**Background**

Children from about five want a toy robot that comes along with them, not one that is steered. We need a palm-sized infrared toy robot that rolls after a hand held in front of it, or after a second robot of its own kind. It has a rounded body, a face with lit eyes, a voice, and arms that the child can pose. It is sold singly and in sets.

**Goals**

- Follow a hand or another robot on level indoor floors, at 0.15 m/s or more on fresh cells.
- Turn on the spot, and stay upright when it starts, stops or reverses.
- Start and stop at one press that a small child finds at once; switch off fully for storage.
- Arms stay where they are put.
- Supply of 3 V from cells that any shop sells, about 1.1 W while following, and 2 hours of play per set.

**Constraints**

- Volume: 300,000 a year.
- Size: at most 90 mm wide, 70 mm deep and 110 mm high. Mass: at most 130 g with cells.
- Toy safety to EN 71-1 and EN IEC 62115. Anything a child can grip bears a pull of 90 N, and the toy bears a press of 110 N. The cells can be reached only with a tool.
- Use: dry rooms, household dust, rough handling. Children will force whatever turns.
- Factory cost: at most 5 euros without cells.
- Maker: a toy factory with a tool room, plastics, metal and woodworking shops, finishing, printing and hand assembly lines. Its regional suppliers cover castings, machined and formed metal, rubber, textiles, electronics, motors, springs and standard hardware.

---

**What the floor and the child demand**

1. **Drive load.** I plan for 110 g and a 0.25 s ramp to 0.18 m/s, or 0.71 m/s². That takes 0.11 × 0.71 = 0.08 N, plus 0.05 N of rolling drag at 5%. On two wheels of 15.25 mm radius this is 1.0 mN m each. The child's loads are far larger: 90 N of pull and 110 N of press. They size the structure.

**Staying upright on a short base**

2. **Two driven wheels and a rear roller.** Turning on the spot needs two wheels driven separately. Four wheels would scrub in every turn. A swivelling castor needs a wide sweep under the tail, so the 13.6 mm roller has a fixed axis 27.5 mm behind the wheels. It carries 0.11 × 9.81 × 8.5 / 26.8 = 0.34 N. At a friction of 0.3, dragging it sideways costs about 0.9 mN m per wheel.

3. **Cells upright at the back.** Two AA cells would add 23 g and bring the robot to 133 g, over the limit. Two AAA cells give the same 3 V. Lying across low down, a 44.5 mm cell doesn't fit the 34.6 mm between the wheel wells. Standing behind the drive, the cells help to put the centre of mass an estimated 8.5 mm behind the axle and 39 mm high. The robot then bears 9.81 × 8.5 / 39 = 2.1 m/s² of braking, against the ramp's 0.71. When backing, the controller holds each wheel to 4 mN m; with the wheels blocked, tipping takes 0.11 × 9.81 × 8.5 = 9.2 for both.

**Two motors between two wheel wells**

4. **Motors side by side.** Two N20 cans end to end need 2 × (15 + 4.6) = 39.2 mm with their shafts, and 34.6 is free. Bought gear motors are longer still and cost more. So two bare cans lie side by side above the axle, pointing opposite ways. The right train is the left one turned half round, so each gear, cover and axle needs one design. This serves the cost aim.

5. **Reduction of 90:1.** Stages of 9:27 three times and 9:30 turn 10,000 rpm into 111 rpm, or 0.18 m/s. The motor's 0.1 mN m gives 0.1 × 90 × 0.66 = 6 mN m at the wheel. Starting takes 1.0 / (90 × 0.66) = 0.017 mN m at the motor for the load, and at most 0.043 for the rotor's own inertia. Module 0.4 fits the train into a case 28.2 mm deep.

6. **A clutch for forced wheels.** Two sprung acetal arms click over twelve notches in the PA6 output gear. They bend along the axis, so friction can't wedge them. I estimate slip at 13 mN m greased and 18 dry. At 18, the tooth force is 18 / 6 = 3 N, or about 12 MPa in the 2.1 mm of meshing acetal pinion.

7. **Wheels that stay on.** Each half axle has a collar behind the gear cover. A 90 N pull puts about 22 MPa on the ABS there. The cover's rib then meets the body wall after 0.2 mm, which helps its two screws. The wheel is pressed over a knurl, and a clip backs it up.

**A body that closes round its moving parts**

8. **Front and rear halves.** A left and right split would run a seam down the chest and through the battery box. Splitting at the shoulder axis lets the arm journals drop into half bearings. The neck band's four hooks slip under the deck, so the head needs no screws into the body. Three screws close the shell.

9. **Arms held by an O-ring.** A ring of 1 mm cord, squeezed by 0.15 mm behind each shoulder, gives an estimated 3 mN m or more. A 2 g arm needs about 0.1. A ratchet would hold too, but only in steps.

10. **The antenna is the button.** It is likely to be the first thing that a child presses. The switch closes after 1 mm and bottoms at 1.5. At 1.4 the antenna's skirt lands on the 1.6 mm head board, which takes the 110 N: about 110 × 20.6 / 4 / 7.25 = 78 MPa, against some 350 for FR4. The 0.1 mm left in the switch must be checked against the tolerances of switch and skirt. A separate slide switch in a belly dish cuts the supply.

11. **A door for a screwdriver.** Two hooks hold its foot and a captive M2 screw its top. The screw runs in a steel nut, because a thread cut in ABS wears with every change of cells. Rails 0.6 mm above the contact studs keep a reversed cell from connecting.

**Seeing a hand without seeing itself**

12. **Optics in the neck.** The face is full of eye lamps and their light box. The neck band is infrared-passing PC, with two receivers behind it. Two 940 nm emitters shine through openings at the front, and two beacons point astern for the next robot. Direct light from an emitter would drown the echo, so a black holder gives each front part its own cell.

13. **Current and leads.** The robot draws an estimated 0.35 A running. A resettable fuse sits on the plus contact, ahead of every wire. Twelve wires end in four plugs. The three under the main board have two, three and four ways, so none fits another's socket. They are plugged in from behind while the back is off.

**Making 300,000 a year**

- Shells, arms, rims, caps and gear case: injection-moulded ABS, coloured in the resin, so no painting. Outer walls are mostly 1.5 mm, with 0.6° of draft.
- Lens and neck band: moulded PC. Tyres: moulded TPE.
- Pinions, compound gears, clutch hubs and roller: moulded acetal. Output gears: moulded PA6.
- Half axles and roller pin: cold-headed steel; turning the axles would cut most of the bar away.
- Contacts: stamped, nickel-plated steel. Springs: coiled.
- Bought: motors, boards' components, speaker, switches, fuse, gear pins, clips, O-rings and screws.

**Assembly and service**

1. Join each output gear, clutch hub and axle; stretch tyres onto rims; cement arms to their hubs with the O-rings on.
2. Load the gear frame with motors, pinions, pins, gears and axles; grease; screw on the covers; add wheels, clips and caps.
3. Fit lens, antenna and head board into the dome. Screw the main board, with the black holder on it, to the band, plug in the head lead and screw the band to the dome.
4. Fit contacts, nut, switch and fuse to the rear body; cement chest disc and speaker to the front body.
5. Lay drive, head and arms into the front body, mate three plugs, and screw on the rear body.
6. Press in the roller's pin; fit cells and door.

To open the shell, push out the roller pin: the roller hides one screw.

**Check against the brief**

- Size: met, 79 × 62 × 100 mm against 90 × 70 × 110.
- Mass: to be tested; estimated at 110 g.
- Speed: met on fresh cells, 0.18 m/s at the motors' rated 10,000 rpm, against 0.15. It falls as the cells drain.
- Following a hand or another robot: to be tested.
- Turning on the spot: met; about 0.9 mN m of roller drag, plus twice the 1.0 of a straight start for spinning up and scrub, makes 2.9 against 4 allowed in reverse.
- Upright on level floors: to be tested; 0.71 against 2.1 m/s² in braking, and a thin 8 against 9.2 mN m when the wheels are blocked in backing. If it tips, the controller's 4 mN m must come down.
- One press, and full switch-off: met. Whether small children find the button at once: to be tested.
- Arms hold their pose: to be tested.
- 3 V: met. 1.1 W: to be tested; 3 × 0.35 = 1.05 W.
- Two hours: to be tested; about 0.7 Ah / 0.35 A = 2.0 h leaves no reserve, so the running current has to be cut before release.
- 90 N pull and 110 N press: to be tested, above all on arms, tyres and door. Work out the arm's cemented joint first: a pull 18 mm below the shoulder bends it.
- Cells behind a tool: to be tested with the door's 90 N pull; in normal use it takes a screwdriver.
- Other EN 71-1 and EN IEC 62115 requirements: to be tested.
- Household dust and rough handling: to be tested, with dust at the axle bearings, drops, and wheels and arms forced round.
- Cost: not costed; a priced parts list must show the 5 euros before release. Bare motors, shared left and right parts and unpainted mouldings serve it.

Weak spots:

- Stopping while running down a 10° slope can tip it: only 0.4 m/s² is left there. Slopes would need a ramp of 0.5 s.
- Nothing looks at the floor, so it can drive off a table. This stays open: the buyer must be asked whether it needs a floor sensor.
- The roller skids in turns.

design.py (build123d, millimetres) builds the pieces and their assembly, and ends with product, the parts list, where each made piece names the folder of its shop programs. Its other words: bodies: what moves as one, the first standing still; joins: how the copies of a body hold; joints: a tree, each at 0 in the pose drawn; holds_by: the pair that keeps a setting, or hand, or load; flexible: thin and springy; stops: copies that meet at the end of a range; couples: gears, screws, belts and cables; rolls: how it runs on the floor; cables: drawn only; order: each copy with the way it comes from, and how far; show: about six seconds of the product at work; along: threaded on before the wire is fixed; yearly: how many are made in a year; spec: the ratings, loads, sizes and flows of such a product; turn: leaves its place by turning; drives: what moves each axis. Part 1 of 3:

FILE: design.py
"""Follow Me Droid: a two-wheeled infrared toy robot.

Sizes hold for the robot upright: x to its left, y to its back, z up, zero on the floor under the middle of the wheel axis.
"""
import math
from functools import cache

from build123d import *


# ---------------------------------------------------------------- mouldings and screws
WALL, THIN = 1.5, 1.2  # outer and inner walls
DRAFT = 0.6  # polished tools
GAP = 0.15  # seam between two mouldings
SCREW_D, SCREW_L, LONG_SCREW_L, SCREW_HEAD_D, SCREW_HEAD_H = 1.7, 6, 10, 3.2, 1.4  # tapping screws
PILOT_D, CLEAR_D, BOSS_D, LEAD_IN = 1.35, 1.9, 3.8, 0.3
SINK_D, TUBE_D, SHELF = 3.6, 5.8, 1.4  # a sunk screw: its well, the tube round it, the shelf under its head
SPIGOT = 0.8  # a boss enters its tube by so much
BOARD_T, PIN_EDGE = 1.0, 0.25
GLUE_PLAY = 0.03  # a side, in a cemented socket

# ---------------------------------------------------------------- the egg: body, band and head
AXIS_Y = 3.3  # the egg's axis, and the seam of the body halves
EGG = ((14.2, 4.5), (20.8, 10), (24.2, 15), (26.3, 20), (28.6, 30), (29.5, 40), (29.7, 48), (29.3, 57),
       (28.1, 65), (24.6, 75), (21.4, 80), (16.7, 85), (9.2, 89), (0, 90.4))  # radius, height
NECK = ((24.6, 49.2), (26.2, 50.2), (27.9, 52), (29, 54.5), (29.35, 57), (29.4, 58.5))
BELLY_Z, DECK_Z, HEAD_Z = 5.7, 50.1, 57
REACH = 34  # a cutter that runs out of the egg from its axis
HATCH_X, HATCH_FRONT, HATCH_REAR = 19.1, -8, 21  # opening in the deck

# ---------------------------------------------------------------- wheels and roller
WHEEL_R, TYRE_W, TYRE_X, TYRE_GRIP = 15.25, 7.5, 23.35, 0.25
AXLE_Z = WHEEL_R
RIM_R, RIM_W, GROOVE_R, RIM_BORE_R, RIM_HUB_R = 9.5, 7.2, 8.6, 7.3, 6.5
FLANGE_IN, FLANGE_OUT = 1.0, 2.0
CAP_R, CAP_RISE, CAP_SEAT = 8.4, 1.1, 1.0
WELL_X, WELL_R, WELL_FLARE, WELL_WALL = 18.6, 16.1, 0.2, 1.3
AXLE_D, AXLE_X, AXLE_L, KNURL_BORE, RUNNING = 2, 4, 22.5, 1.97, 0.06  # half axle, and the play of each bearing in the gear case
THRUST_D, THRUST_X, JOURNAL_D, SEAT_X = 4.4, (14.3, 15.1), 3, (19.2, 25.4)  # its collar, its outer journal and the wheel's seat
CLIP_D, CLIP_GROOVE_D, CLIP_T = 4, 1.5, 0.4  # DIN 6799 1.5, under the hub cap
CLIP_GROOVE = (SEAT_X[1], SEAT_X[1] + CLIP_T + 0.05)
CLIP_ROOM = 0.25  # the wheel's hub ends so far short of the groove, and leaves all of it free for the clip
ROLLER_R, ROLLER_W, ROLLER_Y, ROLLER_Z = 6.8, 6, 27.5, 9.3
ROLLER_PIN_D, ROLLER_PIN_L, ROLLER_PIN_BORE, ROLLER_GAP = 3, 11, 2.97, 0.3
KEEL = ((16.3, AXIS_Y), (15.6, 8.7), (5.9, 25.5), (5.5, 31))  # half width, y
TAIL_Y = 19
TAIL = ((8, 10, 19.1), (15.5, 10, 15.8), (20, 10.4, 13.6), (23.5, 10.7, 12.2), (28, 11, 11.2))  # z, half width, length behind TAIL_Y
TAIL_UNDER = ((17, 7.5), (29.8, 12.4), (38, 17))  # y, z
TAIL_SEAM = ((29, 15.2), (29.8, 12.4))
# On the floor the robot leans back from upright until the roller touches.
ROLLER_ARM = math.hypot(ROLLER_Y, AXLE_Z - ROLLER_Z)
LEAN = math.degrees(math.asin((AXLE_Z - ROLLER_R) / ROLLER_ARM) - math.asin((AXLE_Z - ROLLER_Z) / ROLLER_ARM))

# ---------------------------------------------------------------- arms
SHOULDER_Z, SHOULDER_X, SHOULDER_D, PAD_X = 41, 29.7, 9.5, 27.6
PADDLE_W, PADDLE_H, PADDLE_DROP, PADDLE_X, PADDLE_SLOPE = 21, 29.5, 6.3, 33.9, 0.265
PADDLE_RISE, PADDLE_RIM = 4.1, 1.8  # outside and inside of the widest line
STEM_D, STEM_PLAY, TENON_D, BAR_T, PRONG_L = 8, 0.2, 5.8, 3.4, 4  # the shoulder hub, and the arm's tenon in it
KEEPER_D, KEEPER_T, KEEPER_LIP = 12.4, 1.55, 0.9  # the hub's flange inside the body
RING_CORD, RING_SQUEEZE = 1, 0.15  # O-ring 8 x 1 between flange and body, whose friction holds the arm
KEEPER_X = PAD_X - RING_CORD + RING_SQUEEZE
WINDOW_W, WINDOW_R = 4.2, 3.85
GUSSET_Y, GUSSET_L, GUSSET_T = 2.8, 19, 1.3

# ---------------------------------------------------------------- face, chest and antenna
FACE = ((0, 81.8), (3, 83), (6.8, 84), (12, 82.6), (16, 79.3), (18.6, 75.3), (19.8, 70.8), (18.6, 66.6), (14, 63.6),
        (7, 62.3), (0, 62.1))  # half of the outline: x, z
FACE_Z, LENS_DEPTH, LENS_BACK, LENS_Y = 72, 0.85, 2.75, -8.6
DISC_D, DISC_Z, DISC_PROUD, DISC_SUNK = 33, 29, 0.5, 0.55
KEY_R, KEY_W, KEY_X, KEY_TOP, KEY_ANGLE = 11.15, 1.4, 7.9, 42.2, 36  # keyhole slot of the disc
DISC_PEGS, PEG_D = ((0, 43), (0, 14.8)), 1.5
SPEAKER_D, SPEAKER_Y, SPEAKER_T = 23, -19.8, 3.8
BALL_D, BALL_Z, FOOT_D, FOOT_Z, STALK_D = 6.9, 96.55, 8.4, 91.2, (6.3, 4.9)
FLANGE_D, FLANGE_Z, GUIDE_PLAY = 11.6, 85.5, 0.3
# The switch closes after 1 and its rubber plunger gives 0.5 more; before that is used up, the antenna's skirt lands on the head board.
SWITCH_STROKE, BUTTON_TRAVEL, BUTTON_PLAY = 1.5, 1.4, 0.2  # whole stroke, room under the skirt, room over the flange
BRIDGE_X, BRIDGE_Y, BRIDGE_FOOT, EYELET_X, EYELET_Z, EYELET_R = 10.6, -18.2, 9.3, 5.4, (51.4, 56), 2.2
STRIPE_W = 3.7

# ---------------------------------------------------------------- battery box and door
CELL_D, CELL_L, CELL_X, CELL_Y = 10.3, 44.3, 5.4, 22  # AAA, IEC LR03: 43.3 to 44.5 long, 10.5 across at most
BOX_X, BOX_Y, BOX_Z = 10.9, 16.7, (18, 66.3)  # inside of the battery box
DOOR_X, DOOR_Z, DOOR_R, DOOR_PROUD, DOOR_SEAT, DOOR_EASE = 12.5, (15.3, 67.7), 2.5, 0.2, 1.6, 0.7
COLLAR_X = 15.4  # the back fills the band's gap to here
LATCH_Z, LATCH_X, LATCH_TOP, LATCH_Y, LATCH_D, LATCH_END = 72.3, 6.4, 79.5, 24.4, 6.3, 27.9
NUT_AF, NUT_H, NUT_Y, NUT_GRIP, DOOR_SCREW_L = 4, 1.6, 22.6, 0.04, 6  # ISO 4032 M2
NUT_TOP, NUT_LIFT, NUT_RIB_T, NUT_RIB_Y = LATCH_Z + 2.3, 0.3, 0.9, (19.6, 22.1)  # mouth of the nut's slot, and the dome's rib that shuts it
TONGUE_X = (4.35, 7.4)  # the door's two tongues hook into the tail
TONGUE = ((25.4, 13.5), (27.4, 13.5), (27.6, 14.9), (28, DOOR_Z[0]), (29.1, DOOR_Z[0]), (29.7, 13.2), (REACH, 13.2), (REACH, 18.7), (28.2, 18.6), (25.3, 16.8))  # y, z
STRIP_T, CONTACT_W, LEG_L, NOSE, STUD_D, STUD_H, TAG_W, TAG_L, TAG_HOLE = 0.3, 8.4, 5.5, (2.1, 8.2), 2.2, 0.5, 2, 3.6, 0.9  # contacts
CONTACT_Y, GROOVE_H, RAIL_H, BARB, BARB_Y, BARB_BITE = BOX_Y + 0.1, 0.45, 1.4, 0.15, (2.2, 3.4), 0.04
SPRING_D, SPRING_WIRE, SPRING_COILS, SPRING_FREE = 4, 0.35, 3.5, 6  # 2.8 N on a usual cell, 1.8 N on the shortest
SPRING_L = BOX_Z[1] - BOX_Z[0] - 2 * STRIP_T - STUD_H - CELL_L
SWITCH_AT, SWITCH_SIZE, SWITCH_THROW, KNOB_L, SWITCH_PITCH, SWITCH_PIN_L = (-7.5, 11), (8.6, 3.7, 3.5), 2, 4, 2.5, 2.5  # slide switch in the belly
DISH, DISH_Z = ((-3.6, 7.7), (-3.6, 18.3), (-8.6, 18.3), (-11.6, 13.2), (-11.6, 7.7)), 8.6  # finger dish round its knob: x, y
SWITCH_Z = DISH_Z + 1
FUSE_AT, FUSE_D, FUSE_T, FUSE_PITCH, FUSE_LEAD = (2, 14, 14.8), 6.9, 3, 5.1, 0.5  # resettable fuse under the battery box
BACK_SCREWS, BACK_JOINT = ((23, 36), (-23, 36)), 10.2  # x, z
BELLY_SCREW, BELLY_JOINT = (0, 9.4), 4.5  # in front of the roller, whose pin is pushed out to reach it

# ---------------------------------------------------------------- gear case
MODULE, SHIFT, BACKLASH = 0.4, 0.4, 0.06  # the backlash comes off the wheels; contact ratio 1.35, and 1.15 with all play taken up
PINION_Z, GEAR_Z, OUTPUT_Z = 9, 27, 30  # 27 x 30 / 9 = 90:1; 10,000 rpm gives 111 rpm, 0.18 m/s
STAGE, LAST_STAGE = MODULE * (PINION_Z + GEAR_Z) / 2, MODULE * (PINION_Z + OUTPUT_Z) / 2
GEAR_X, GEAR_W, GEAR_STEP, GEAR_L, END_PLAY = 3.2, 2, 2.4, 4.9, 0.15
GATE_R, GATE_WELL_D, GATE_WELL = 3.3, 2, 0.4  # the dimple that a gear's gate is sunk in
OUTPUT_X, OUTPUT_W, OUTPUT_HUB_D, DRUM_R, DRUM_DEPTH = 10.8, 2.6, 5.4, 4.45, 1.25
CLUTCH_X, CLUTCH_HUB_D, CLUTCH_ARM_R, CLUTCH_ARM_W, CLUTCH_ARM_T, SPOKE_W = 9, 3.6, 3.55, 1.5, 1, 2.2
CLUTCH_SWEEP, DETENTS, DETENT_DEPTH, DETENT_RAMP = 120, 12, 0.5, 38  # from spoke to nose; notches, their depth and the angle of their flanks
PIN_D, PIN_L, PIN_X, PIN_GRIP, PIN_BOSS_D = 1.5, 10, (0.6, 2.8, 4.3), 0.02, 3.5
MOTOR_AT, MOTOR_X, MOTOR_D, MOTOR_FLATS, MOTOR_L, MOTOR_BOSS_D, SHAFT_D, SHAFT_L = (-6.7, 36.7), 1, 12, 10, 15, 4, 1, 4.6
PINION_X, PINION_W, TERMINAL_Y, TERMINAL_L = 2.6, 3, 4, 2.4
CASE_X, CASE_Y, CASE_TOP, CASE_R, CASE_WALL, COVER_T = 14.1, 14.1, 43.1, 7.8, 1.25, 1.3
CASE_SCREWS = ((11.5, 29), (-10.5, 21.2))  # y, z on the left side
BEARING_D, TUNNEL_X, TUNNEL_Z = 6.5, 3.1, 12.6
THIRD_ANGLE = 53  # from the axle to the third gear; the second gear's pinion then clears the output gear by 0.4

# ---------------------------------------------------------------- boards and optics
FLOOR_Z = DECK_Z  # underside of the band
HOOK_Y, HOOK_L, HOOK_W = (HATCH_FRONT + 0.1, 9.5), 5, 2.1
HEAD_SCREW_X, BOARD_SCREW_X = 23, 17
MAIN_Z, MAIN_R, MAIN_X = 57.2, 27.2, 22  # most of the main board's parts hang below MAIN_Z
OPTIC_Z, LEAD_PITCH, LEAD_BACK, LEAD_HOLE, LED_L = 53.9, 2.54, 1.5, 0.8, 5.2
EMITTER, BEACON, RECEIVER = (6.3, -15.6, 15), (18, 17.4, 180), (13.6, -15.4, 25)  # on the left: x, y, and the aim from straight ahead
HOLDER = ((12.4, -12.2), (15.4, -10.8), (16.8, -10.8), (22, -22.2))  # half of its outline: x, y
HOLDER_PEG, APERTURE_X, APERTURE_D, RECEIVER_W = (10.4, -19.6), 8, 2.3, 6.8
SOCKETS = {"supply": (-8, 3), "motors": (0, 4), "speaker": (7.6, 2)}  # x, ways; no plug fits another's socket
SOCKET_Y, BAY_Y = 9.5, -3  # their mouths face the open back, in a bay of the band that begins here
HEAD_SOCKET, SOCKET_H, SOCKET_T, PLUG_H, WAY_PITCH = (0, 6), 4.25, 2.9, 6.3, 1  # JST SH
TOP_Z, TOP_T, TOP_X, TOP_Y, TOP_SCREW = 77, 1.6, 13.2, (-4.2, 12.8), (10.3, 5)  # head board
TACT_W, TACT_BASE, TACT_H, PLUNGER_D = 6, 3, 5, 3.6
WIRE_ROW, WIRE_PITCH, WIRE_D = 11, 2, 0.8
EYE_X, EYE_Z, LAMP_X, LAMP_Y, LAMP_BOTTOM, LAMP_TOP = 5.2, 74, 16.5, -4.6, 63.3, 81.3
GATE_RIB = (25.8, 10.5)  # x, y of the rib in the dome that takes its gate


# ================================================================ places
def polar(r, angle, about=(0, 0)):
    return about[0] + r * math.cos(math.radians(angle)), about[1] + r * math.sin(math.radians(angle))


def bearing(a, b):
    return math.degrees(math.atan2(b[1] - a[1], b[0] - a[0]))


def pair(x, y, aim):
    """An optical part on the left, and its twin on the right."""
    return [(x, y, aim), (-x, y, -aim)]


def aimed(x, y, aim):
    """The place of an optical part in plan; it looks along its own -y."""
    return Pos(x, y) * Rot(0, 0, aim)


def rise(length):
    return length * math.tan(math.radians(DRAFT))


AXLE_AT = (0, AXLE_Z)
FIRST_AT = polar(STAGE, -90, MOTOR_AT)
THIRD_AT = polar(LAST_STAGE, THIRD_ANGLE, AXLE_AT)
SECOND_AT = polar(STAGE, bearing(FIRST_AT, THIRD_AT) - math.degrees(math.acos(math.dist(FIRST_AT, THIRD_AT) / 2 / STAGE)), FIRST_AT)
GEARS_AT = (FIRST_AT, SECOND_AT, THIRD_AT)
SIDES = (1, -1)
EMITTERS, RECEIVERS = pair(*EMITTER) + pair(*BEACON), pair(*RECEIVER)
SHELL_SCREWS = [(at, BACK_JOINT) for at in BACK_SCREWS] + [(BELLY_SCREW, BELLY_JOINT)]


# ================================================================ drafted features
def across(way, at):
    """The sketch plane square to an axis; its x and y are the two other coordinates, in their order."""
    return {"x": Plane.YZ.offset(at), "y": Plane.XZ.offset(-at), "z": Plane.XY.offset(at)}[way]


def bar(way, a, b, start, end, r=0, draft=DRAFT):
    """A block with the spans a and b at start, which narrows by its draft toward end; r rounds its long edges."""
    with BuildPart() as block:
        for at in (start, end):
            less = abs(at - start) * math.tan(math.radians(draft))
            w, h = abs(a[1] - a[0]) - 2 * less, abs(b[1] - b[0]) - 2 * less
            with BuildSketch(across(way, at)), Locations((sum(a) / 2, sum(b) / 2)):
                RectangleRounded(w, h, r - less) if r else Rectangle(w, h)
        loft(ruled=True)
    return block.part


def post(way, centre, d, start, end, draft=DRAFT):
    """A round boss or hole of diameter d at start, which narrows by its draft toward end."""
    length, plane = abs(end - start), across(way, start)
    base = Plane(plane.from_local_coords(centre), z_dir=across(way, end).origin - plane.origin)
    with BuildPart(base) as boss:
        foot = (Align.CENTER, Align.CENTER, Align.MIN)
        Cone(d / 2, d / 2 - length * math.tan(math.radians(draft)), length, align=foot) if draft else Cylinder(d / 2, length, align=foot)
    return boss.part


def bore(way, centre, d, mouth, end, draft=DRAFT):
    """A cored hole with a lead-in at its mouth."""
    inward = math.copysign(1, end - mouth)
    return post(way, centre, d, mouth, end, draft) + post(way, centre, d + 2 * LEAD_IN, mouth, mouth + inward * (LEAD_IN + 0.1), 45)


def drawn(way, outline, start, end, draft=DRAFT):
    """The outline drawn from start to end; outline(less) gives it smaller all round."""
    with BuildPart() as prism:
        for at in (start, end):
            with BuildSketch(across(way, at)):
                add(outline(abs(at - start) * math.tan(math.radians(draft))))
        loft(ruled=True)
    return prism.part


def straight(way, outline, start, end):
    with BuildPart() as prism:
        with BuildSketch(across(way, start)):
            add(outline)
        extrude(amount=abs(end - start), dir=across(way, end).origin - across(way, start).origin)
    return prism.part


def slab(way, corners, start, end):
    """A prism with straight sides through corners."""
    with BuildSketch() as outline:
        with BuildLine():
            Polyline(*corners, close=True)
        make_face()
    return straight(way, outline.sketch, start, end)


def tapered(corners, r=0):
    """An outline through corners for drawn(); r rounds them."""
    def outline(less):
        with BuildSketch() as shape:
            with BuildLine():
                Polyline(*corners, close=True)
            make_face()
            if less:
                offset(amount=-less, kind=Kind.INTERSECTION)
            if r:
                fillet(shape.vertices(), r - less)
        return shape.sketch
    return outline


def lathe(*corners):
    """A turned body about z through corners (radius, z)."""
    with BuildPart() as body:
        with BuildSketch(Plane.XZ):
            Polygon(*corners, align=None)
        revolve(axis=Axis.Z)
    return body.part


def both(half):
    return -half, half


def about(middle, size):
    return middle - size / 2, middle + size / 2


def grown(span, more):
    return span[0] - more, span[1] + more


# ================================================================ the skin
def turned(points, inset, tangents=None, side=0):
    """A smooth body about the egg's axis, inset under the profile through points; with a side, its front (-1) or rear half."""
    line = Edge.make_spline([Vector(p) for p in points], tangents, scale=False)
    steps, seam = 2 * len(points), 90 - 90 * side if side else 52
    under = [line @ (k / steps) + (line % (k / steps)).rotate(Axis.Z, 90) * inset for k in range(steps + 1)]
    with BuildPart() as body:
        with BuildSketch(Plane((0, AXIS_Y, 0), x_dir=(*polar(1, seam), 0), z_dir=(*polar(1, seam - 90), 0))):
            with BuildLine():
                Spline(*under, tangents=(line % 0, line % 1), tangent_scalars=(1, 1))
                Polyline(under[-1], *([(0, under[-1].Y)] if points[-1][0] else []), (0, under[0].Y), under[0])
            make_face()
        revolve(axis=Axis((0, AXIS_Y, 0), (0, 0, 1)), revolution_arc=180 if side else 360)
    return body.part


@cache
def egg(inset=0, side=0):
    return turned(EGG, inset, [Vector(0.8, 0.6), Vector(-1, 0)], side)


@cache
def neck(inset=0):
    return turned(NECK, inset)


def skin(prism, outer, inner):
    """What a prism cuts out of the egg between two depths."""
    return (prism & egg(outer)) - egg(inner)


def storey(side, inset=0):
    """The room between belly and deck, in front of the seam (side -1) or behind it."""
    return bar("y", both(REACH), (BELLY_Z + inset, DECK_Z - inset), AXIS_Y, AXIS_Y + side * REACH)


def arch(hand, side, more=0):
    """The tunnel that a wheel stands in; with more, its outside."""
    def outline(less):
        x, far = WELL_X + less - more, REACH + 12
        roof = lambda at: AXLE_Z + WELL_R + WELL_FLARE * (at - WELL_X) - 0.35 - less + more
        with BuildSketch() as section:
            Polygon(*[(hand * u, v) for u, v in ((x, 3), (far, 3), (far, roof(far)), (x, roof(x)))][::hand], align=None)
            fillet(section.vertices().sort_by_distance((hand * x, roof(x), 0))[0], 2 + more - less)
        return section.sketch
    return drawn("y", outline, AXIS_Y, AXIS_Y + side * REACH, -DRAFT if more else DRAFT)


def wheel_well(hand):
    return post("x", AXLE_AT, 2 * (WELL_R - WELL_FLARE), hand * (WELL_X - 1), hand * (REACH + 2), -math.degrees(math.atan(WELL_FLARE)))


def keel(inset=0, end=None):
    """The flat, pointed underside that carries the roller's lugs."""
    with BuildPart() as body:
        with BuildSketch(across("z", 0)):
            Polygon(*[(x - inset, y) for x, y in KEEL], *[(inset - x, y) for x, y in KEEL[::-1]], align=None)
        extrude(amount=TAIL_SEAM[0][1] - 1)
        with BuildSketch(Plane.YZ):
            if end:
                Polygon((0, 0), (end, 0), (end, AXLE_Z), (0, AXLE_Z), align=None)
            else:
                with BuildLine():
                    nose = CenterArc((ROLLER_Y - 0.2, ROLLER_Z), 3.5, -90, 108)
                    Polyline(nose @ 1, (TAIL_SEAM[0][0] - 0.1, AXLE_Z), (0, AXLE_Z), (0, 0), ((nose @ 0).X, 0), nose @ 0)
                make_face()
        extrude(amount=REACH, both=True, mode=Mode.INTERSECT)
    return body.part


@cache
def tail(inset=0):
    """The fender that flares out of the back over the roller."""
    with BuildPart() as body:
        for z, half, length in TAIL:
            with BuildSketch(Plane((0, TAIL_Y, z), x_dir=(0, -1, 0))):
                Ellipse(length - inset, half - inset)
        loft()
        with BuildSketch(Plane.YZ):
            with BuildLine():
                under = ThreePointArc(*[(y, z + inset) for y, z in TAIL_UNDER])
                Polyline(under @ 1, (TAIL_UNDER[2][0], 30), (TAIL_UNDER[0][0], 30), under @ 0)
            make_face()
        extrude(amount=REACH, both=True, mode=Mode.INTERSECT)
    return body.part


def door_zone(more=0):
    return bar("y", both(DOOR_X + more), grown(DOOR_Z, more), BOX_Y, REACH + 6, DOOR_R + more, -DRAFT)


def fender_zone(more=0):
    """The part of the tail below the door's edge that goes with the door."""
    (y0, z0), (y1, z1) = TAIL_SEAM
    with BuildSketch() as side:
        Polygon(*[(y0 + (y1 - y0) * k + GAP - more, z0 + (z1 - z0) * k) for k in (-0.3, 1.3)], (REACH + 6, z1 - 1), (REACH + 6, z0 + 1), align=None)
    return straight("x", side.sketch, -TAIL[0][1], TAIL[0][1])


def latch_zone(more=0, start=LATCH_Y):
    """The round-topped hollow in the back of the head that takes the door's screw."""
    def outline(less):
        r = LATCH_X + more - less
        with BuildSketch() as shape:
            with BuildLine():
                top = CenterArc((0, LATCH_TOP - LATCH_X), r, 0, 180)
                foot = BOX_Z[1] + THIN - (0.6 if more > 0 else 0)
                Polyline(top @ 1, (-r, foot + less), (r, foot + less), top @ 0)
            make_face()
        return shape.sketch
    return drawn("y", outline, start, REACH, -DRAFT)


def face_points(more):
    wide, high, low = max(x for x, _ in FACE), max(z for _, z in FACE) - FACE_Z, FACE_Z - FACE[-1][1]
    return [(x * (1 + more / wide), z + (z - FACE_Z) * more / (high if z > FACE_Z else low)) for x, z in FACE]


def face_outline(half):
    with BuildSketch() as outline:
        with BuildLine():
            Spline(*half, *[(-x, z) for x, z in half[-2::-1]], tangents=((0.95, 0.3), (0.95, -0.3)), tangent_scalars=(1, 1))
        make_face()
    return outline.sketch


def face_zone(more=0, start=-3):
    """The face's outline, larger by more, drawn forward."""
    return straight("y", face_outline(face_points(more)), start, -REACH - 20)


def face_bevel():
    """A cone from the head's axis through the edge of the lens."""
    apex = Vector(0, AXIS_Y, FACE_Z)
    rays = [egg(LENS_DEPTH).find_intersection_points(Axis((x, -REACH, z), (0, 1, 0)))[0][0] - apex for x, z in FACE]
    with BuildPart() as cone:
        for y in (-5, -REACH):
            with BuildSketch(across("y", y)):
                add(face_outline([(p.X, p.Z) for p in (apex + ray * ((y - apex.Y) / ray.Y) for ray in rays)]))
        loft(ruled=True)
    return cone.part


def hatch(side, start=DECK_Z - 3, end=DECK_Z + 1):
    """The opening in the deck, from the seam forward or back."""
    y = HATCH_FRONT if side < 0 else HATCH_REAR
    with BuildSketch() as plan:
        x = HATCH_X - rise(abs(y - AXIS_Y))
        corners = [(HATCH_X, AXIS_Y), (x, y)] + ([(BRIDGE_X, y), (BRIDGE_X - 0.2, BRIDGE_Y)] if side < 0 else [])
        Polygon(*(corners + [(-u, v) for u, v in corners[::-1]])[::side], align=None)
        if side > 0:
            chamfer(plan.vertices().group_by(Axis.Y)[-1], 3)
    return straight("z", plan.sketch, start, end)


def collar():
    """The back rises between the ends of the band."""
    return bar("y", both(COLLAR_X - 0.1), (DECK_Z - 1, HEAD_Z - 0.2), HATCH_REAR, AXIS_Y + REACH, draft=-DRAFT)


def body_room(side):
    room = egg(WALL, side) & storey(side, WALL)
    if side > 0:
        room += keel(1.8, ROLLER_Y - 5) & storey(side, WALL)
    return room - [arch(hand, side, WELL_WALL) for hand in SIDES]


def body_half(side):
    """What the two body halves share: egg, deck, belly, wheel arches and shoulder bearings."""
    with BuildPart() as half:
        add(egg(0, side))
        if side > 0:
            add([keel(), tail()])
        add(storey(side) + collar() if side > 0 else storey(side), mode=Mode.INTERSECT)
        add(body_room(side), mode=Mode.SUBTRACT)
        for hand in SIDES:
            add(arch(hand, side) & wheel_well(hand), mode=Mode.SUBTRACT)
            add(arch(hand, side) & egg(WALL, side), mode=Mode.SUBTRACT)
            # Pad with a flat seat for the arm's friction ring
            add(bar("y", (hand * (PAD_X - 0.3), hand * REACH), about(SHOULDER_Z, KEEPER_D - 1), AXIS_Y, AXIS_Y + side * 12, draft=-DRAFT) & egg(1, side))
            add(post("x", (AXIS_Y, SHOULDER_Z), KEEPER_D + 0.4, hand * KEEPER_X, hand * PAD_X, 0), mode=Mode.SUBTRACT)
            land = post("x", (AXIS_Y, SHOULDER_Z), SHOULDER_D + 0.5, hand * (SHOULDER_X - 1.2), hand * REACH, 0)
            add(land & bar("y", both(SHOULDER_X), about(SHOULDER_Z, 2 * SHOULDER_D), AXIS_Y, AXIS_Y + side * SHOULDER_D))
            # Rib that carries the head
            add(bar("y", about(hand * (HEAD_SCREW_X + 0.5), 0.9), (DECK_Z - 5, DECK_Z - 1), AXIS_Y, AXIS_Y + side * 20, draft=-DRAFT) & egg(1, side))
        add(post("x", (AXIS_Y, SHOULDER_Z), STEM_D + STEM_PLAY, -REACH, REACH, 0), mode=Mode.SUBTRACT)
        add(hatch(side), mode=Mode.SUBTRACT)
    return half.part


def sound_arc(r, width, start, end):
    with BuildSketch() as slot:
        with BuildLine():
            outer, inner = (CenterArc((0, DISC_Z), r + k * width / 2, start, end - start) for k in SIDES)
            Line(outer @ 0, inner @ 0)
            Line(outer @ 1, inner @ 1)
        make_face()
    return slot.sketch


def keyhole(width, top):
    """The chest's slot: a bow that turns up into two straight ends."""
    with BuildSketch() as slot:
        with BuildLine():
            bow = CenterArc((0, DISC_Z), KEY_R, KEY_ANGLE, -180 - 2 * KEY_ANGLE)
            for hand, end in zip(SIDES, (bow @ 0, bow @ 1)):
                turn = JernArc(end, (-hand * math.sin(math.radians(KEY_ANGLE)), math.cos(math.radians(KEY_ANGLE))),
                               (abs(end.X) - KEY_X) / (1 - math.cos(math.radians(KEY_ANGLE))), -hand * KEY_ANGLE)
                Line(turn @ 1, (hand * KEY_X, top))
            offset(amount=width / 2, side=Side.BOTH)
        make_face()
    return slot.sketch


def bridge_zone(more=0):
    """The gap that the bridge fills in the band, with its slanted feet."""
    half = [(BRIDGE_FOOT + more, DECK_Z - 0.7), (BRIDGE_FOOT + more, DECK_Z), (BRIDGE_X + more, EYELET_Z[0] + 0.1), (BRIDGE_X + more * 1.7, HEAD_Z - 0.08 + 30 * more)]
    return slab("y", half + [(-x, z) for x, z in half[::-1]], BRIDGE_Y + 1.5 * more, -REACH)


def eyelet(hand, less=0, end=20):
    """A sensor opening beside the bridge."""
    return bar("y", (hand * (EYELET_X + less), hand * 20), grown(EYELET_Z, -less), -15, -REACH, EYELET_R - less, 0) & bar("y", both(end), (DECK_Z, HEAD_Z), -14, -REACH - 1, draft=0)


# ================================================================ body
def make_front_body():
    chest, front = (0, DISC_Z), AXIS_Y - REACH
    with BuildPart() as shell:
        add(body_half(-1))
        # Bridge between the two sensor openings
        add((bridge_zone() & neck()) - neck(WALL) - [eyelet(hand) for hand in SIDES])
        # Rib behind the bridge, which the sensor holder backs
        add(bar("y", both(0.5), (DECK_Z - 0.5, HEAD_Z - 0.3), HOLDER[-1][1] - 0.2, front, draft=-DRAFT) & neck(1))
        # Inside: speaker ring with its four rests, ribs for the gear case, screw bosses
        ring = post("y", chest, SPEAKER_D + 2.4, SPEAKER_Y + 2, front, -1.2) - post("y", chest, SPEAKER_D + 0.3, SPEAKER_Y + 2, front, 1.2)
        rests = [bar("y", about(x, 1.6), about(z, 1.6), SPEAKER_Y, front, draft=-DRAFT) for x, z in (polar(SPEAKER_D / 2 - 0.3, a, chest) for a in range(0, 360, 90))]
        ribs = [bar("y", about(hand * 12.5, 1), (37.5, 41), -CASE_Y - 0.1, front, draft=-DRAFT) for hand in SIDES]
        bosses = [post("y", at, BOSS_D, y + SPIGOT, front, -DRAFT) for at, y in SHELL_SCREWS]
        bosses += [bar("y", about(x, 3), (z - 3.3, z), AXIS_Y, front, draft=-DRAFT) for x, z in BACK_SCREWS]
        bosses += [bar("y", both(1.5), (BELLY_Z + 1, BELLY_SCREW[1]), AXIS_Y, front, draft=-DRAFT)]
        for feature in (ring, *rests, *ribs, *bosses):
            add(feature & egg(1))
        for at, y in SHELL_SCREWS:
            add(bore("y", at, PILOT_D, y + SPIGOT, y - 7), mode=Mode.SUBTRACT)
        # Seat of the chest disc, peg holes and sound slots
        add(post("y", chest, DISC_D + 0.2, -10, front, 0) - egg(DISC_SUNK), mode=Mode.SUBTRACT)
        for at in DISC_PEGS:
            add(post("y", at, PEG_D + 0.1, -17, front, 0), mode=Mode.SUBTRACT)
        for start, end in ((8, KEY_ANGLE + 6), (174 - KEY_ANGLE, 172), (189, 260), (280, 351)):
            add(straight("y", sound_arc(KEY_R - 0.25, 1.1, start, end), SPEAKER_Y, front), mode=Mode.SUBTRACT)
        for hand in SIDES:
            add(bar("y", about(hand * KEY_X, 1.1), (DISC_Z + SPEAKER_D / 2 - 0.9, KEY_TOP - 0.6), SPEAKER_Y, front, draft=0), mode=Mode.SUBTRACT)
        # Forks for the gear case's axle bearings
        with BuildSketch(Plane.YZ), Locations((AXIS_Y, AXLE_Z)):
            SlotCenterToCenter(2 * AXIS_Y, BEARING_D + 0.1)
        extrude(amount=WELL_X + 1, both=True, mode=Mode.SUBTRACT)
    return shell.part


def battery_room(more=0):
    return bar("y", both(BOX_X + more), grown(BOX_Z, more), BOX_Y - more, REACH + 6, 0.5 + more, -DRAFT)


def roller_room(more=0):
    front = ROLLER_Y - ROLLER_R - 2 * ROLLER_GAP - more
    return bar("y", both(ROLLER_W / 2 + ROLLER_GAP - 0.1 + more), (0, ROLLER_Z + ROLLER_R + 0.45 + more), front, REACH + 6, draft=-DRAFT)


def screw_wells(more=0):
    return [post("y", at, SINK_D - 0.2 + 2 * more, y + SPIGOT + SHELF - more, REACH, -DRAFT) for at, y in SHELL_SCREWS]


def door_seat(more=0):
    """Its lower end is eased, so that the door can be lifted out of its hooks."""
    eased = Pos(0, 0, DOOR_EASE) * egg(DOOR_SEAT + more)
    return [door_zone(GAP) - egg(DOOR_SEAT + more), (door_zone(GAP) & bar("y", both(REACH), (0, DISC_Z), BOX_Y, REACH + 6, draft=0)) - eased]


def tongue_notch(hand):
    """Room over the tail's edge, through which a tongue is lifted out."""
    return bar("y", [hand * x for x in grown(TONGUE_X, 0.15)], (DOOR_Z[0] - GAP, BOX_Z[0] + 0.5), TONGUE[-1][0] - 0.2, REACH, draft=-DRAFT)


def tongue_pocket(hand):
    """Open toward the inside; its raked end is the lip that the tongue hooks behind."""
    lip, edge, roof = [(y + 0.1, z - GAP) for y, z in TONGUE[1:4]], DOOR_Z[0] - GAP, BOX_Z[0] - 1.5
    side = ((BOX_Y, lip[0][1] - 0.15), *lip, (TONGUE[-1][0], edge), (TONGUE[-1][0], roof), (BOX_Y, roof + 0.1))
    return slab("x", side, 0, hand * DOOR_X) & bar("y", [hand * x for x in grown(TONGUE_X, 0.2)], (0, 30), BOX_Y, REACH)


def nut_slot(end=LATCH_TOP + 3):
    """The nut is pushed down into it, and has a wall on either face; a rib of the dome keeps it in."""
    half, y = (NUT_AF - NUT_GRIP) / 2, (NUT_Y - NUT_H - 0.1, NUT_Y)
    low, point = LATCH_Z - half * math.tan(math.radians(30)), LATCH_Z - NUT_AF / 2 / math.cos(math.radians(30))
    return slab("y", ((0, point), (half, low), (half, LATCH_Z + 1.3), (half + 0.3, NUT_TOP), (half + 0.3 + rise(end - LATCH_Z), end),
                      (-half - 0.3 - rise(end - LATCH_Z), end), (-half - 0.3, NUT_TOP), (-half, LATCH_Z + 1.3), (-half, low)), y[0] - 1, y[1] + 1) \
        & bar("z", both(REACH), y, point - 1, end + 1, draft=-DRAFT)


def switch_dish(end=0):
    """The finger dish in the belly, and the knob's slot in its floor."""
    slot = bar("z", about(SWITCH_AT[0], SWITCH_THROW + 2.2), about(SWITCH_AT[1], 2.2), SWITCH_Z + 0.4, DISH_Z - 1, 0.5, 0)
    return drawn("z", tapered(DISH, 1.5), DISH_Z, end, -1) + slot


def make_rear_body():
    back, tower = REACH + 2, BOX_Y - 1.4
    with BuildPart() as shell:
        add(body_half(1))
        # Battery box, the lug for the door screw and its nut, and the ledge under the door
        add(bar("y", both(BOX_X + 1.3), grown(BOX_Z, 1.3), tower, back, 2.4, -DRAFT) & egg(1))
        add(latch_zone(THIN, NUT_Y) & egg())
        add(bar("y", both(NUT_AF / 2 + 1.4), (BOX_Z[1] + 0.6, NUT_TOP), NUT_Y - NUT_H - 0.1 - THIN, NUT_Y + 0.5, draft=-DRAFT))
        add(skin(bar("y", both(DOOR_X + 1.5), (DOOR_Z[0] - 1.4, DECK_Z - 0.8), BOX_Y, back, draft=-DRAFT), 1, DOOR_SEAT + 1.4))
        # Roller housing, screw tubes and pads behind the gear case
        add(roller_room(1.3) & storey(1, 1) & egg(1))
        add(roller_room(1.3) & storey(1, 1) & keel(0.6, ROLLER_Y - 4))
        for at in BACK_SCREWS:
            add(post("y", at, TUBE_D, BACK_JOINT, back, -DRAFT) & egg(1))
        add(post("y", BELLY_SCREW, TUBE_D, BELLY_JOINT, ROLLER_Y - ROLLER_R - 1, -DRAFT))
        for hand in SIDES:
            add(bar("y", about(hand * 9, 1), (30, 40), CASE_Y + 0.1, BOX_Y - 0.5, draft=0))
        # Seat of the switch over its dish, with a rib at each end and one behind; the gear frame shuts it in from the front and above
        ends, top = about(SWITCH_AT[0], SWITCH_SIZE[0] + 1.2), SWITCH_Z + SWITCH_SIZE[2] - 0.6
        seat = [bar("y", grown(ends, 0.6), (BELLY_Z + 1, SWITCH_Z - 0.07), DISH[0][1] - THIN, back, draft=-DRAFT)]
        seat += [bar("y", about(x, 1), (SWITCH_Z - 1, top), SWITCH_AT[1] - SWITCH_SIZE[1] / 2, back, draft=-DRAFT) for x in ends]
        seat += [bar("y", about(SWITCH_AT[0], 1), (SWITCH_Z - 1, top), SWITCH_AT[1] + SWITCH_SIZE[1] / 2 + 0.05, back, draft=-DRAFT)]
        for feature in seat:
            add([feature & egg(0.7), feature & keel(0.7, ROLLER_Y - 4.5)])
        # Seat of the door, the hollows and the screw holes
        add(door_seat(), mode=Mode.SUBTRACT)
        add([fender_zone(GAP), battery_room(), roller_room(), latch_zone(), *screw_wells()], mode=Mode.SUBTRACT)
        for at, y in SHELL_SCREWS:
            add(post("y", at, BOSS_D + 0.1, y - 1, y + SPIGOT, 0), mode=Mode.SUBTRACT)
            add(post("y", at, CLEAR_D, y, y + 4, 0), mode=Mode.SUBTRACT)
        add(post("x", (ROLLER_Y, ROLLER_Z), ROLLER_PIN_BORE, -8, 8, 0), mode=Mode.SUBTRACT)
        add([post("x", (ROLLER_Y, ROLLER_Z), ROLLER_PIN_BORE - 0.2, hand * (ROLLER_PIN_L / 2 - 0.2), hand * (ROLLER_PIN_L / 2 + 0.5), -30) for hand in SIDES], mode=Mode.SUBTRACT)
        add([switch_dish(), nut_slot()], mode=Mode.SUBTRACT)
        add(post("y", (0, LATCH_Z), 2.3, BOX_Y, LATCH_Y + 1, 0), mode=Mode.SUBTRACT)
        add(post("y", (0, LATCH_Z), 4.3, LATCH_Y - 0.6, LATCH_Y + 1, 0), mode=Mode.SUBTRACT)
        # Inside the box: the ridge between the cells, grooved rails for the contacts, slots for their tags.
        # The rails stand above the studs, so a reversed cell makes no contact
        add(bar("y", both(0.5), grown(BOX_Z, -6), BOX_Y - 0.5, BOX_Y + 2.4, draft=0))
        edge, rail_end = CELL_X + CONTACT_W / 2, CONTACT_Y + LEG_L
        for wall, up in zip(BOX_Z, SIDES):
            spans = [(hand * (edge - 0.7), hand * (BOX_X + 0.5)) for hand in SIDES] + [both(CELL_X - CONTACT_W / 2 + 0.7)] * (up > 0)
            rails = [bar("y", span, (wall - up * 0.5, wall + up * RAIL_H), BOX_Y - 0.5, rail_end) for span in spans]
            grooves = [(hand * (CELL_X - CONTACT_W / 2), hand * edge) for hand in SIDES] if up > 0 else [both(edge)]
            for rail in rails:
                add(rail - [bar("y", span, (wall - up, wall + up * GROOVE_H), BOX_Y - 1, back, draft=0) for span in grooves])
            for x in both(CELL_X) if up > 0 else [0]:
                add(bar("y", about(x, TAG_W + 0.4), (wall - up * 0.15, wall + up * 0.85), tower - 1, BOX_Y + 0.05, draft=0), mode=Mode.SUBTRACT)
        for hand in SIDES:
            add([tongue_notch(hand), tongue_pocket(hand)], mode=Mode.SUBTRACT)
    return shell.part


def latch_web():
    """The door's top tab, which follows the head's curve and slopes in to the screw."""
    y, z = 30.9, DOOR_Z[1]
    side = ((y - WALL + 0.1, z - 0.7), (y - 0.5, z - 0.7), (y - 0.3, z), (LATCH_END - 0.1, LATCH_Z), (LATCH_END - WALL, LATCH_Z), (LATCH_END - WALL, z + 1.6), (y - WALL - 0.1, z + 0.1))
    return Pos(0, AXIS_Y) * lathe(*[(u - AXIS_Y, v) for u, v in side]) & bar("y", both(LATCH_X - 0.5), (z - 2, LATCH_TOP), LATCH_Y, REACH)


def roller_sweep():
    return post("x", (ROLLER_Y, ROLLER_Z), 2 * ROLLER_R + 1, -ROLLER_W / 2 - ROLLER_GAP, ROLLER_W / 2 + ROLLER_GAP, 0)


def make_battery_door():
    with BuildPart() as door:
        add([egg(-DOOR_PROUD), tail()])
        add(door_zone() + fender_zone(), mode=Mode.INTERSECT)
        add([egg(DOOR_SEAT - 0.1), tail(1.4), roller_sweep()], mode=Mode.SUBTRACT)
        # Tab and boss for the screw
        add(latch_web())
        add(post("y", (0, LATCH_Z), LATCH_D, LATCH_END, LATCH_Y))
        add(post("y", (0, LATCH_Z), 4.3, LATCH_Y + SHELF, REACH, 0), mode=Mode.SUBTRACT)
        add(post("y", (0, LATCH_Z), 2.2, LATCH_Y - 1, REACH, 0), mode=Mode.SUBTRACT)
        # Tongues that hook into the tail, gusseted to the fender, and ribs that hold the cells in
        for hand in SIDES:
            add(slab("x", TONGUE, -DOOR_X, DOOR_X) & bar("y", [hand * x for x in TONGUE_X], (0, 30), REACH, CELL_Y) & tail(0.7))
            add(bar("y", about(hand * CELL_X, 1), (BOX_Z[0] + 11, BOX_Z[1] - 7), CELL_Y + CELL_D / 2 + 0.35, REACH, draft=-DRAFT) & egg(1))
    return door.part


def make_chest_disc():
    front = AXIS_Y - REACH
    with BuildPart() as disc:
        add(skin(post("y", (0, DISC_Z), DISC_D, -10, front, 0), -DISC_PROUD, DISC_SUNK - 0.03))
        add(straight("y", keyhole(KEY_W, KEY_TOP), -10, front), mode=Mode.SUBTRACT)
        for at in DISC_PEGS:
            add(skin(post("y", at, PEG_D, -10, front, 0), 0, WALL))
    return disc.part


# ================================================================ head
def make_dome():
    with BuildPart() as dome:
        add(skin(bar("z", both(REACH), about(AXIS_Y, 2 * REACH), HEAD_Z, 100, draft=0), 0, WALL))
        add(face_zone(), mode=Mode.SUBTRACT)
        add(face_bevel(), mode=Mode.SUBTRACT)
        add([door_zone(GAP), latch_zone(THIN + GAP, BOX_Y)], mode=Mode.SUBTRACT)
        # Guide of the antenna, rib for the gate, bosses for the band and the head board
        inside = [post("z", (0, AXIS_Y), FOOT_D + 2.9, FLANGE_Z, 95, -DRAFT), bar("z", (GATE_RIB[0] - 0.9, REACH), about(GATE_RIB[1], 1.4), HEAD_Z, 80, draft=-DRAFT)]
        for hand in SIDES:
            inside.append(post("z", (hand * HEAD_SCREW_X, AXIS_Y), BOSS_D, HEAD_Z, 95, -DRAFT))
            inside.append(bar("z", (hand * HEAD_SCREW_X, hand * REACH), about(AXIS_Y, 0.9), HEAD_Z + 1.5, 80, draft=-DRAFT))
            inside.append(post("z", (hand * TOP_SCREW[0], TOP_SCREW[1]), BOSS_D, TOP_Z + TOP_T, 95, -DRAFT))
        # Rib over the door's nut, which stays in its slot while the screw is out
        inside.append(bar("z", both(NUT_RIB_T / 2), NUT_RIB_Y, NUT_TOP + NUT_LIFT, 95, draft=-DRAFT))
        for feature in inside:
            add(feature & egg(1))
        add(bore("z", (0, AXIS_Y), FOOT_D + GUIDE_PLAY, FLANGE_Z, 92), mode=Mode.SUBTRACT)
        for hand in SIDES:
            add(bore("z", (hand * HEAD_SCREW_X, AXIS_Y), PILOT_D, HEAD_Z, HEAD_Z + 9), mode=Mode.SUBTRACT)
            add(bore("z", (hand * TOP_SCREW[0], TOP_SCREW[1]), PILOT_D, TOP_Z + TOP_T, TOP_Z - THIN + LONG_SCREW_L + 0.6), mode=Mode.SUBTRACT)
    return dome.part


def make_face_lens():
    with BuildPart() as lens:
        add(face_zone(-0.1, LENS_Y) & egg(LENS_DEPTH))
        # Flanges behind the chin and the brow
        for x, z in ((16, (58, 68)), (5, (80, 90))):
            add(face_zone(1.2) & bar("y", both(x), z, 0, -REACH, draft=0) & egg(WALL + 0.03))
        add(egg(LENS_BACK), mode=Mode.SUBTRACT)
    return lens.part


def lamp_cup(inset=0):
    return bar("y", both(LAMP_X - inset), (LAMP_BOTTOM + inset, LAMP_TOP - inset), LAMP_Y - inset, -REACH, 5 - inset, -1)


def make_light_box():
    with BuildPart() as box:
        add(lamp_cup() - lamp_cup(THIN))
        add(bar("y", both(0.6), (LAMP_BOTTOM + 0.5, LAMP_TOP - 0.5), LAMP_Y - 0.5, LAMP_Y - 10))
        add(egg(LENS_BACK + 0.05), mode=Mode.INTERSECT)
        # Forks under the head board's screws
        for hand in SIDES:
            x, y = hand * TOP_SCREW[0], TOP_SCREW[1]
            add(bar("y", about(x, 4.6), (TOP_Z - THIN - 0.1, TOP_Z + 0.04), LAMP_Y - 0.5, y + 1.8))
            with BuildSketch(across("z", TOP_Z + 1)), Locations((x, y + 1)):
                SlotCenterToCenter(2, CLEAR_D, rotation=90)
            extrude(amount=-3, mode=Mode.SUBTRACT)
        for hand in SIDES:
            add(post("y", (hand * EYE_X, EYE_Z), 3.1, LAMP_Y + 1, LAMP_Y - 2, 0), mode=Mode.SUBTRACT)
    return box.part


ANTENNA_Z = TOP_Z + TOP_T + TACT_H  # where it rests on the switch


def antenna_hollow(end=-TACT_H):
    """The skirt's room and the core of the stalk."""
    skirt = FLANGE_D / 2 - 1.1
    return lathe((0, end), (skirt + rise(-end), end), (skirt, 0), (1.1, 0), (0.9, BALL_Z - ANTENNA_Z + 0.6), (0, BALL_Z - ANTENNA_Z + 0.9))


def make_antenna():
    flange, foot, ball = FLANGE_Z - BUTTON_PLAY - ANTENNA_Z, FOOT_Z - ANTENNA_Z, BALL_Z - ANTENNA_Z
    skirt = BUTTON_TRAVEL - TACT_H  # the stop that spares the switch
    with BuildPart() as antenna:
        with BuildSketch(Plane.XZ):
            Polygon((0, skirt), (FLANGE_D / 2, skirt), (FLANGE_D / 2, flange - 0.04), (FOOT_D / 2, flange), (FOOT_D / 2, foot - 0.25),
                    (FOOT_D / 2 - 0.25, foot - 0.03), (STALK_D[0] / 2, foot), (STALK_D[1] / 2, ball - 2.2), (0, ball - 2.2), align=None)
        revolve(axis=Axis.Z)
        with Locations((0, 0, ball)):
            Sphere(BALL_D / 2)
        add(antenna_hollow(), mode=Mode.SUBTRACT)
    return antenna.part


def band_gaps():
    """Where the bridge, the bay of the plugs, the battery box and its collar stand in the band."""
    return [bridge_zone(0.1),
            bar("z", both(BOX_X + 1.9), (BAY_Y, REACH), FLOOR_Z - 0.1, 60, 3, -DRAFT),
            bar("z", both(COLLAR_X + 0.1), (HATCH_REAR - 0.2, REACH + 1), FLOOR_Z - 0.1, 60, draft=-DRAFT)]


HOOK_X, HOOK_Z = HATCH_X - 0.25, DECK_Z - WALL - 0.28


def hook_windows():
    return [bar("z", (hand * HOOK_X, hand * (HOOK_X + HOOK_W + 0.2)), (y - 0.2, y + HOOK_L + 0.2), HOOK_Z, FLOOR_Z + THIN + 0.1, draft=0) for hand in SIDES for y in HOOK_Y]


def band_wells(more=0):
    return [post("z", (hand * HEAD_SCREW_X, AXIS_Y), SINK_D + 2 * more, HEAD_Z - SHELF + more, FLOOR_Z - 5, -DRAFT) for hand in SIDES]

def make_neck_band():
    top, floor = HEAD_Z - 0.02, FLOOR_Z + THIN
    with BuildPart() as band:
        add(neck())
        add(bar("z", both(REACH), about(AXIS_Y, 2 * REACH), FLOOR_Z, top, draft=0), mode=Mode.INTERSECT)
        add(neck(WALL) & bar("z", both(REACH), about(AXIS_Y, 2 * REACH), floor, 60, draft=0), mode=Mode.SUBTRACT)
        for hand in SIDES:
            at = (hand * HEAD_SCREW_X, AXIS_Y)
            # Screw tube, tied to the wall behind the upright stripe
            add(post("z", at, TUBE_D + 0.1, floor - 0.5, HEAD_Z + SPIGOT))
            add(bar("z", (at[0], hand * REACH), about(AXIS_Y, STRIPE_W - 1), floor - 0.5, top) & neck(1))
            add(bar("x", about(AXIS_Y, STRIPE_W), (FLOOR_Z - 0.3, 60), at[0] + hand * 2, hand * REACH, draft=0) - neck(0.35), mode=Mode.SUBTRACT)
            add(post("z", at, BOSS_D + 0.1, HEAD_Z, 60, 0), mode=Mode.SUBTRACT)
            add(post("z", at, CLEAR_D, FLOOR_Z, 60, 0), mode=Mode.SUBTRACT)
            # Boss for the main board, and hooks under the deck
            add(post("z", (hand * BOARD_SCREW_X, AXIS_Y), BOSS_D, MAIN_Z, floor - 0.5, -DRAFT))
            add(bore("z", (hand * BOARD_SCREW_X, AXIS_Y), PILOT_D, MAIN_Z, floor), mode=Mode.SUBTRACT)
            for y in HOOK_Y:
                add(bar("z", (hand * (HOOK_X - THIN), hand * (HOOK_X + HOOK_W)), (y, y + HOOK_L), FLOOR_Z + 0.1, HOOK_Z - THIN, draft=0))
        for cutter in (*band_gaps(), *hook_windows(), *band_wells()):
            add(cutter, mode=Mode.SUBTRACT)
    return band.part


def holder_hollows():
    """A cell for each front emitter and each receiver, and the cored pocket in the middle. The main board's copper is their roof."""
    floor, top = FLOOR_Z + THIN + 1.05, MAIN_Z + 1
    with BuildSketch() as section:
        with BuildLine():
            foot = CenterArc((0, OPTIC_Z), 1.6, 181, 178)
            Polyline(foot @ 1, (1.7, top), (-1.7, top), foot @ 0)
        make_face()
    channel = straight("y", section.sketch, LEAD_BACK + 0.8, -LED_L - 0.15) & bar("z", both(5), (-LED_L - 0.1, LEAD_BACK + 0.7), floor - 1, top, draft=-DRAFT)
    hood = bar("z", both(RECEIVER_W / 2 + 0.3), (-10, 2.3), OPTIC_Z - 0.4, top, 0.5, -DRAFT)
    half = ((2.9, HOLDER[0][1] - THIN), (4.8, HOLDER[-1][1] + THIN))
    pocket = drawn("z", tapered((*half, *[(-x, y) for x, y in half[::-1]]), 0.5), top, floor + 0.6)
    return [aimed(*at) * channel for at in EMITTERS[:2]] + [aimed(*at) * hood for at in RECEIVERS] + [pocket]


def apertures(end=-REACH):
    return [post("y", (hand * APERTURE_X, sum(EYELET_Z) / 2), APERTURE_D, EMITTER[1] - LED_L + 1, end, -DRAFT) for hand in SIDES]


def make_sensor_holder():
    """Opaque: each emitter shines out through a snout that fills its opening, and each receiver sees only through its own piece of the band."""
    with BuildPart() as holder:
        add(drawn("z", tapered((*HOLDER, *[(-x, y) for x, y in HOLDER[::-1]])), MAIN_Z, FLOOR_Z + THIN + 0.1) & neck(WALL + 0.15))
        for hand in SIDES:
            add(eyelet(hand, 0.12, BRIDGE_X - 0.05) & neck(0.2))
        add(holder_hollows(), mode=Mode.SUBTRACT)
        add(apertures(), mode=Mode.SUBTRACT)
        with BuildSketch(across("z", MAIN_Z)), Locations(*[(hand * HOLDER_PEG[0], HOLDER_PEG[1]) for hand in SIDES]):
            Circle(PEG_D / 2 - 0.05)
        extrude(amount=BOARD_T + 0.5)
        chamfer(holder.edges().group_by(Axis.Z)[-1], 0.3)
    return holder.part


# ================================================================ arms, wheels, roller
def pebble(width, length, height, x):
    """An oval body whose widest line lies at x and slopes outward from the shoulder."""
    with BuildPart() as ball:
        Sphere(1, rotation=(0, 0, 180))
    return ball.part.transform_geometry(Matrix([[height, 0, -PADDLE_SLOPE * length / 2, x], [0, width / 2, 0, 0], [0, 0, length / 2, -PADDLE_DROP], [0, 0, 0, 1]]))


def paddle(out=0):
    return pebble(PADDLE_W, PADDLE_H, PADDLE_RISE, PADDLE_X + out)


def inside_paddle(height):
    """What lies on the body's side of a plane so high over the paddle's widest line."""
    with BuildSketch() as side:
        Polygon((0, -40), *[(PADDLE_X + height - PADDLE_SLOPE * (z + PADDLE_DROP), z) for z in (-40, 30)], (0, 30), align=None)
    return straight("y", side.sketch, -30, 30)


def arm_windows(less=0, end=45):
    """The two windows beside the shoulder's bar; with less, the hub's prongs that stand in them."""
    return [bar("x", both(WINDOW_W / 2 - less), (k * (BAR_T / 2 + less), k * 6), SHOULDER_X, end) & post("x", (0, 0), 2 * (WINDOW_R - less), SHOULDER_X, end) for k in SIDES]


def tenon(more=0):
    """The shoulder's bar runs on into the hub."""
    end = KEEPER_X - KEEPER_T + 0.2 - 20 * more
    return post("x", (0, 0), TENON_D + 2 * more, SHOULDER_X, end) & bar("x", both(5), both(BAR_T / 2 + more), SHOULDER_X, end)


def make_arm():
    """About the shoulder axis, x outward from the robot's middle."""
    foot = PADDLE_X - PADDLE_RIM - 0.5
    with BuildPart() as arm:
        add(paddle())
        add([inside_paddle(-PADDLE_RIM), bar("x", both(12), both(25), 20, SHOULDER_X + 0.2, draft=0)], mode=Mode.SUBTRACT)
        add(pebble(PADDLE_W - 4.4, PADDLE_H - 5.6, PADDLE_RISE + PADDLE_RIM - WALL + 0.2, PADDLE_X - PADDLE_RIM - 0.3), mode=Mode.SUBTRACT)
        # Two gussets from the boss into the hollow
        for k in SIDES:
            add(bar("x", about(k * GUSSET_Y, GUSSET_T), (-GUSSET_L, -2), 40, SHOULDER_X) & slab("y", ((foot, 0), (foot, -4), (40, -GUSSET_L), (40, 0)), -5, 5) & paddle(-0.6))
        # Shoulder boss, and the ring and raised bar on its outside
        add(post("x", (0, 0), SHOULDER_D, SHOULDER_X, 45, -DRAFT) & (paddle(-0.6) + inside_paddle(-0.2)))
        add(bar("x", both(6), both(BAR_T / 2 - 0.1), SHOULDER_X + 3.5, 45, draft=0) & post("x", (0, 0), SHOULDER_D - 1.2, SHOULDER_X, 45, 0) & paddle(0.5))
        ring = post("x", (0, 0), SHOULDER_D + 0.1, SHOULDER_X + 2, 45, 0) - post("x", (0, 0), SHOULDER_D - 1, SHOULDER_X, 45, 0)
        add(ring - paddle(-0.35), mode=Mode.SUBTRACT)
        add(arm_windows(), mode=Mode.SUBTRACT)
        add(tenon())
    return arm.part


def make_shoulder_hub():
    """It turns between the body halves, and is cemented over the arm's tenon and into its windows, where its prongs show."""
    back, lip = KEEPER_X - KEEPER_T, PAD_X - GAP
    with BuildPart() as hub:
        add(post("x", (0, 0), KEEPER_D, back, lip))
        add(post("x", (0, 0), KEEPER_D - 2 * KEEPER_LIP, KEEPER_X, PAD_X, -DRAFT), mode=Mode.SUBTRACT)
        add(post("x", (0, 0), STEM_D, KEEPER_X, SHOULDER_X))
        add(arm_windows(GLUE_PLAY, SHOULDER_X + PRONG_L))
        chamfer(hub.edges().group_by(Axis.X)[-1], LEAD_IN)
        add(tenon(GLUE_PLAY), mode=Mode.SUBTRACT)
    return hub.part


RIM_END = RIM_W / 2
GROOVE = (-RIM_END + FLANGE_IN, RIM_END - FLANGE_OUT)
HUB = (SEAT_X[0] - TYRE_X, SEAT_X[1] - CLIP_ROOM - TYRE_X)


def make_wheel_rim():
    """About the tyre's middle, z outward. Its hub is pressed on up to the axle's shoulder."""
    web, hole, inner = -RIM_END + THIN, KNURL_BORE / 2, WELL_X + 0.45 - TYRE_X
    with BuildPart() as rim:
        with BuildSketch(Plane.XZ):
            Polygon((hole + 0.2, HUB[0]), (2.5, HUB[0]), (2.6, -RIM_END), (RIM_HUB_R - 1.1, -RIM_END), (RIM_HUB_R - 1, inner), (RIM_HUB_R, inner), (RIM_HUB_R + 0.05, -RIM_END),
                    (RIM_R, -RIM_END), (RIM_R, GROOVE[0] - 0.05), (GROOVE_R, GROOVE[0]),
                    (GROOVE_R, GROOVE[1]), (RIM_R, GROOVE[1] + 0.05), (RIM_R - 0.04, RIM_END), (CAP_R + 0.2, RIM_END), (CAP_R + 0.15, RIM_END - CAP_SEAT),
                    (RIM_BORE_R, RIM_END - CAP_SEAT), (RIM_BORE_R - 0.08, web), (2.4, web), (2.3, HUB[1]), (hole, HUB[1]), (hole, HUB[0] + 0.4), align=None)
        revolve(axis=Axis.Z)
    return rim.part


def make_tyre():
    """TPE 60 Shore A; its bead is moulded small and stretches into the rim's groove."""
    half, crown = TYRE_W / 2, WHEEL_R - TYRE_W / 2
    with BuildPart() as tyre:
        with BuildSketch(Plane.XZ):
            with BuildLine():
                tread = CenterArc((crown, 0), half, -90, 180)
                Polyline(tread @ 1, (RIM_R + 0.4, half - 0.05), (RIM_R, half - 0.3), (RIM_R, GROOVE[1] + 0.02), (GROOVE_R - TYRE_GRIP, GROOVE[1] - 0.03),
                         (GROOVE_R - TYRE_GRIP, GROOVE[0] + 0.03), (RIM_R, GROOVE[0] - 0.02), (RIM_R, 0.3 - half), (RIM_R + 0.4, 0.05 - half), tread @ 0)
            make_face()
        revolve(axis=Axis.Z)
    return tyre.part


def make_hub_cap():
    """z = 0 on its seat in the rim."""
    top, spigot = CAP_SEAT + CAP_RISE, RIM_BORE_R - 0.05
    with BuildPart() as cap:
        with BuildSketch(Plane.XZ):
            with BuildLine():
                dome = TangentArc((0, top), (CAP_R - 0.9, CAP_SEAT + 0.2), tangent=(1, 0))
                Polyline(dome @ 1, (CAP_R - 0.3, CAP_SEAT + 0.3), (CAP_R, CAP_SEAT), (CAP_R, 0), (spigot, 0), (spigot - 0.03, -1.9), (spigot - 0.3, -2.2),
                         (spigot - 1.1, -2.2), (spigot - 1.15, 0.1))
                under = TangentArc((0, top - 1.3), (spigot - 1.15, 0.1), tangent=(1, 0))
                Line(under @ 0, dome @ 0)
            make_face()
        revolve(axis=Axis.Z)
    return cap.part


def dowel(d, length, edge):
    with BuildPart() as pin:
        Cylinder(d / 2, length, align=(Align.CENTER, Align.CENTER, Align.MIN))
        chamfer(pin.edges().filter_by(GeomType.CIRCLE), edge)
    return pin.part
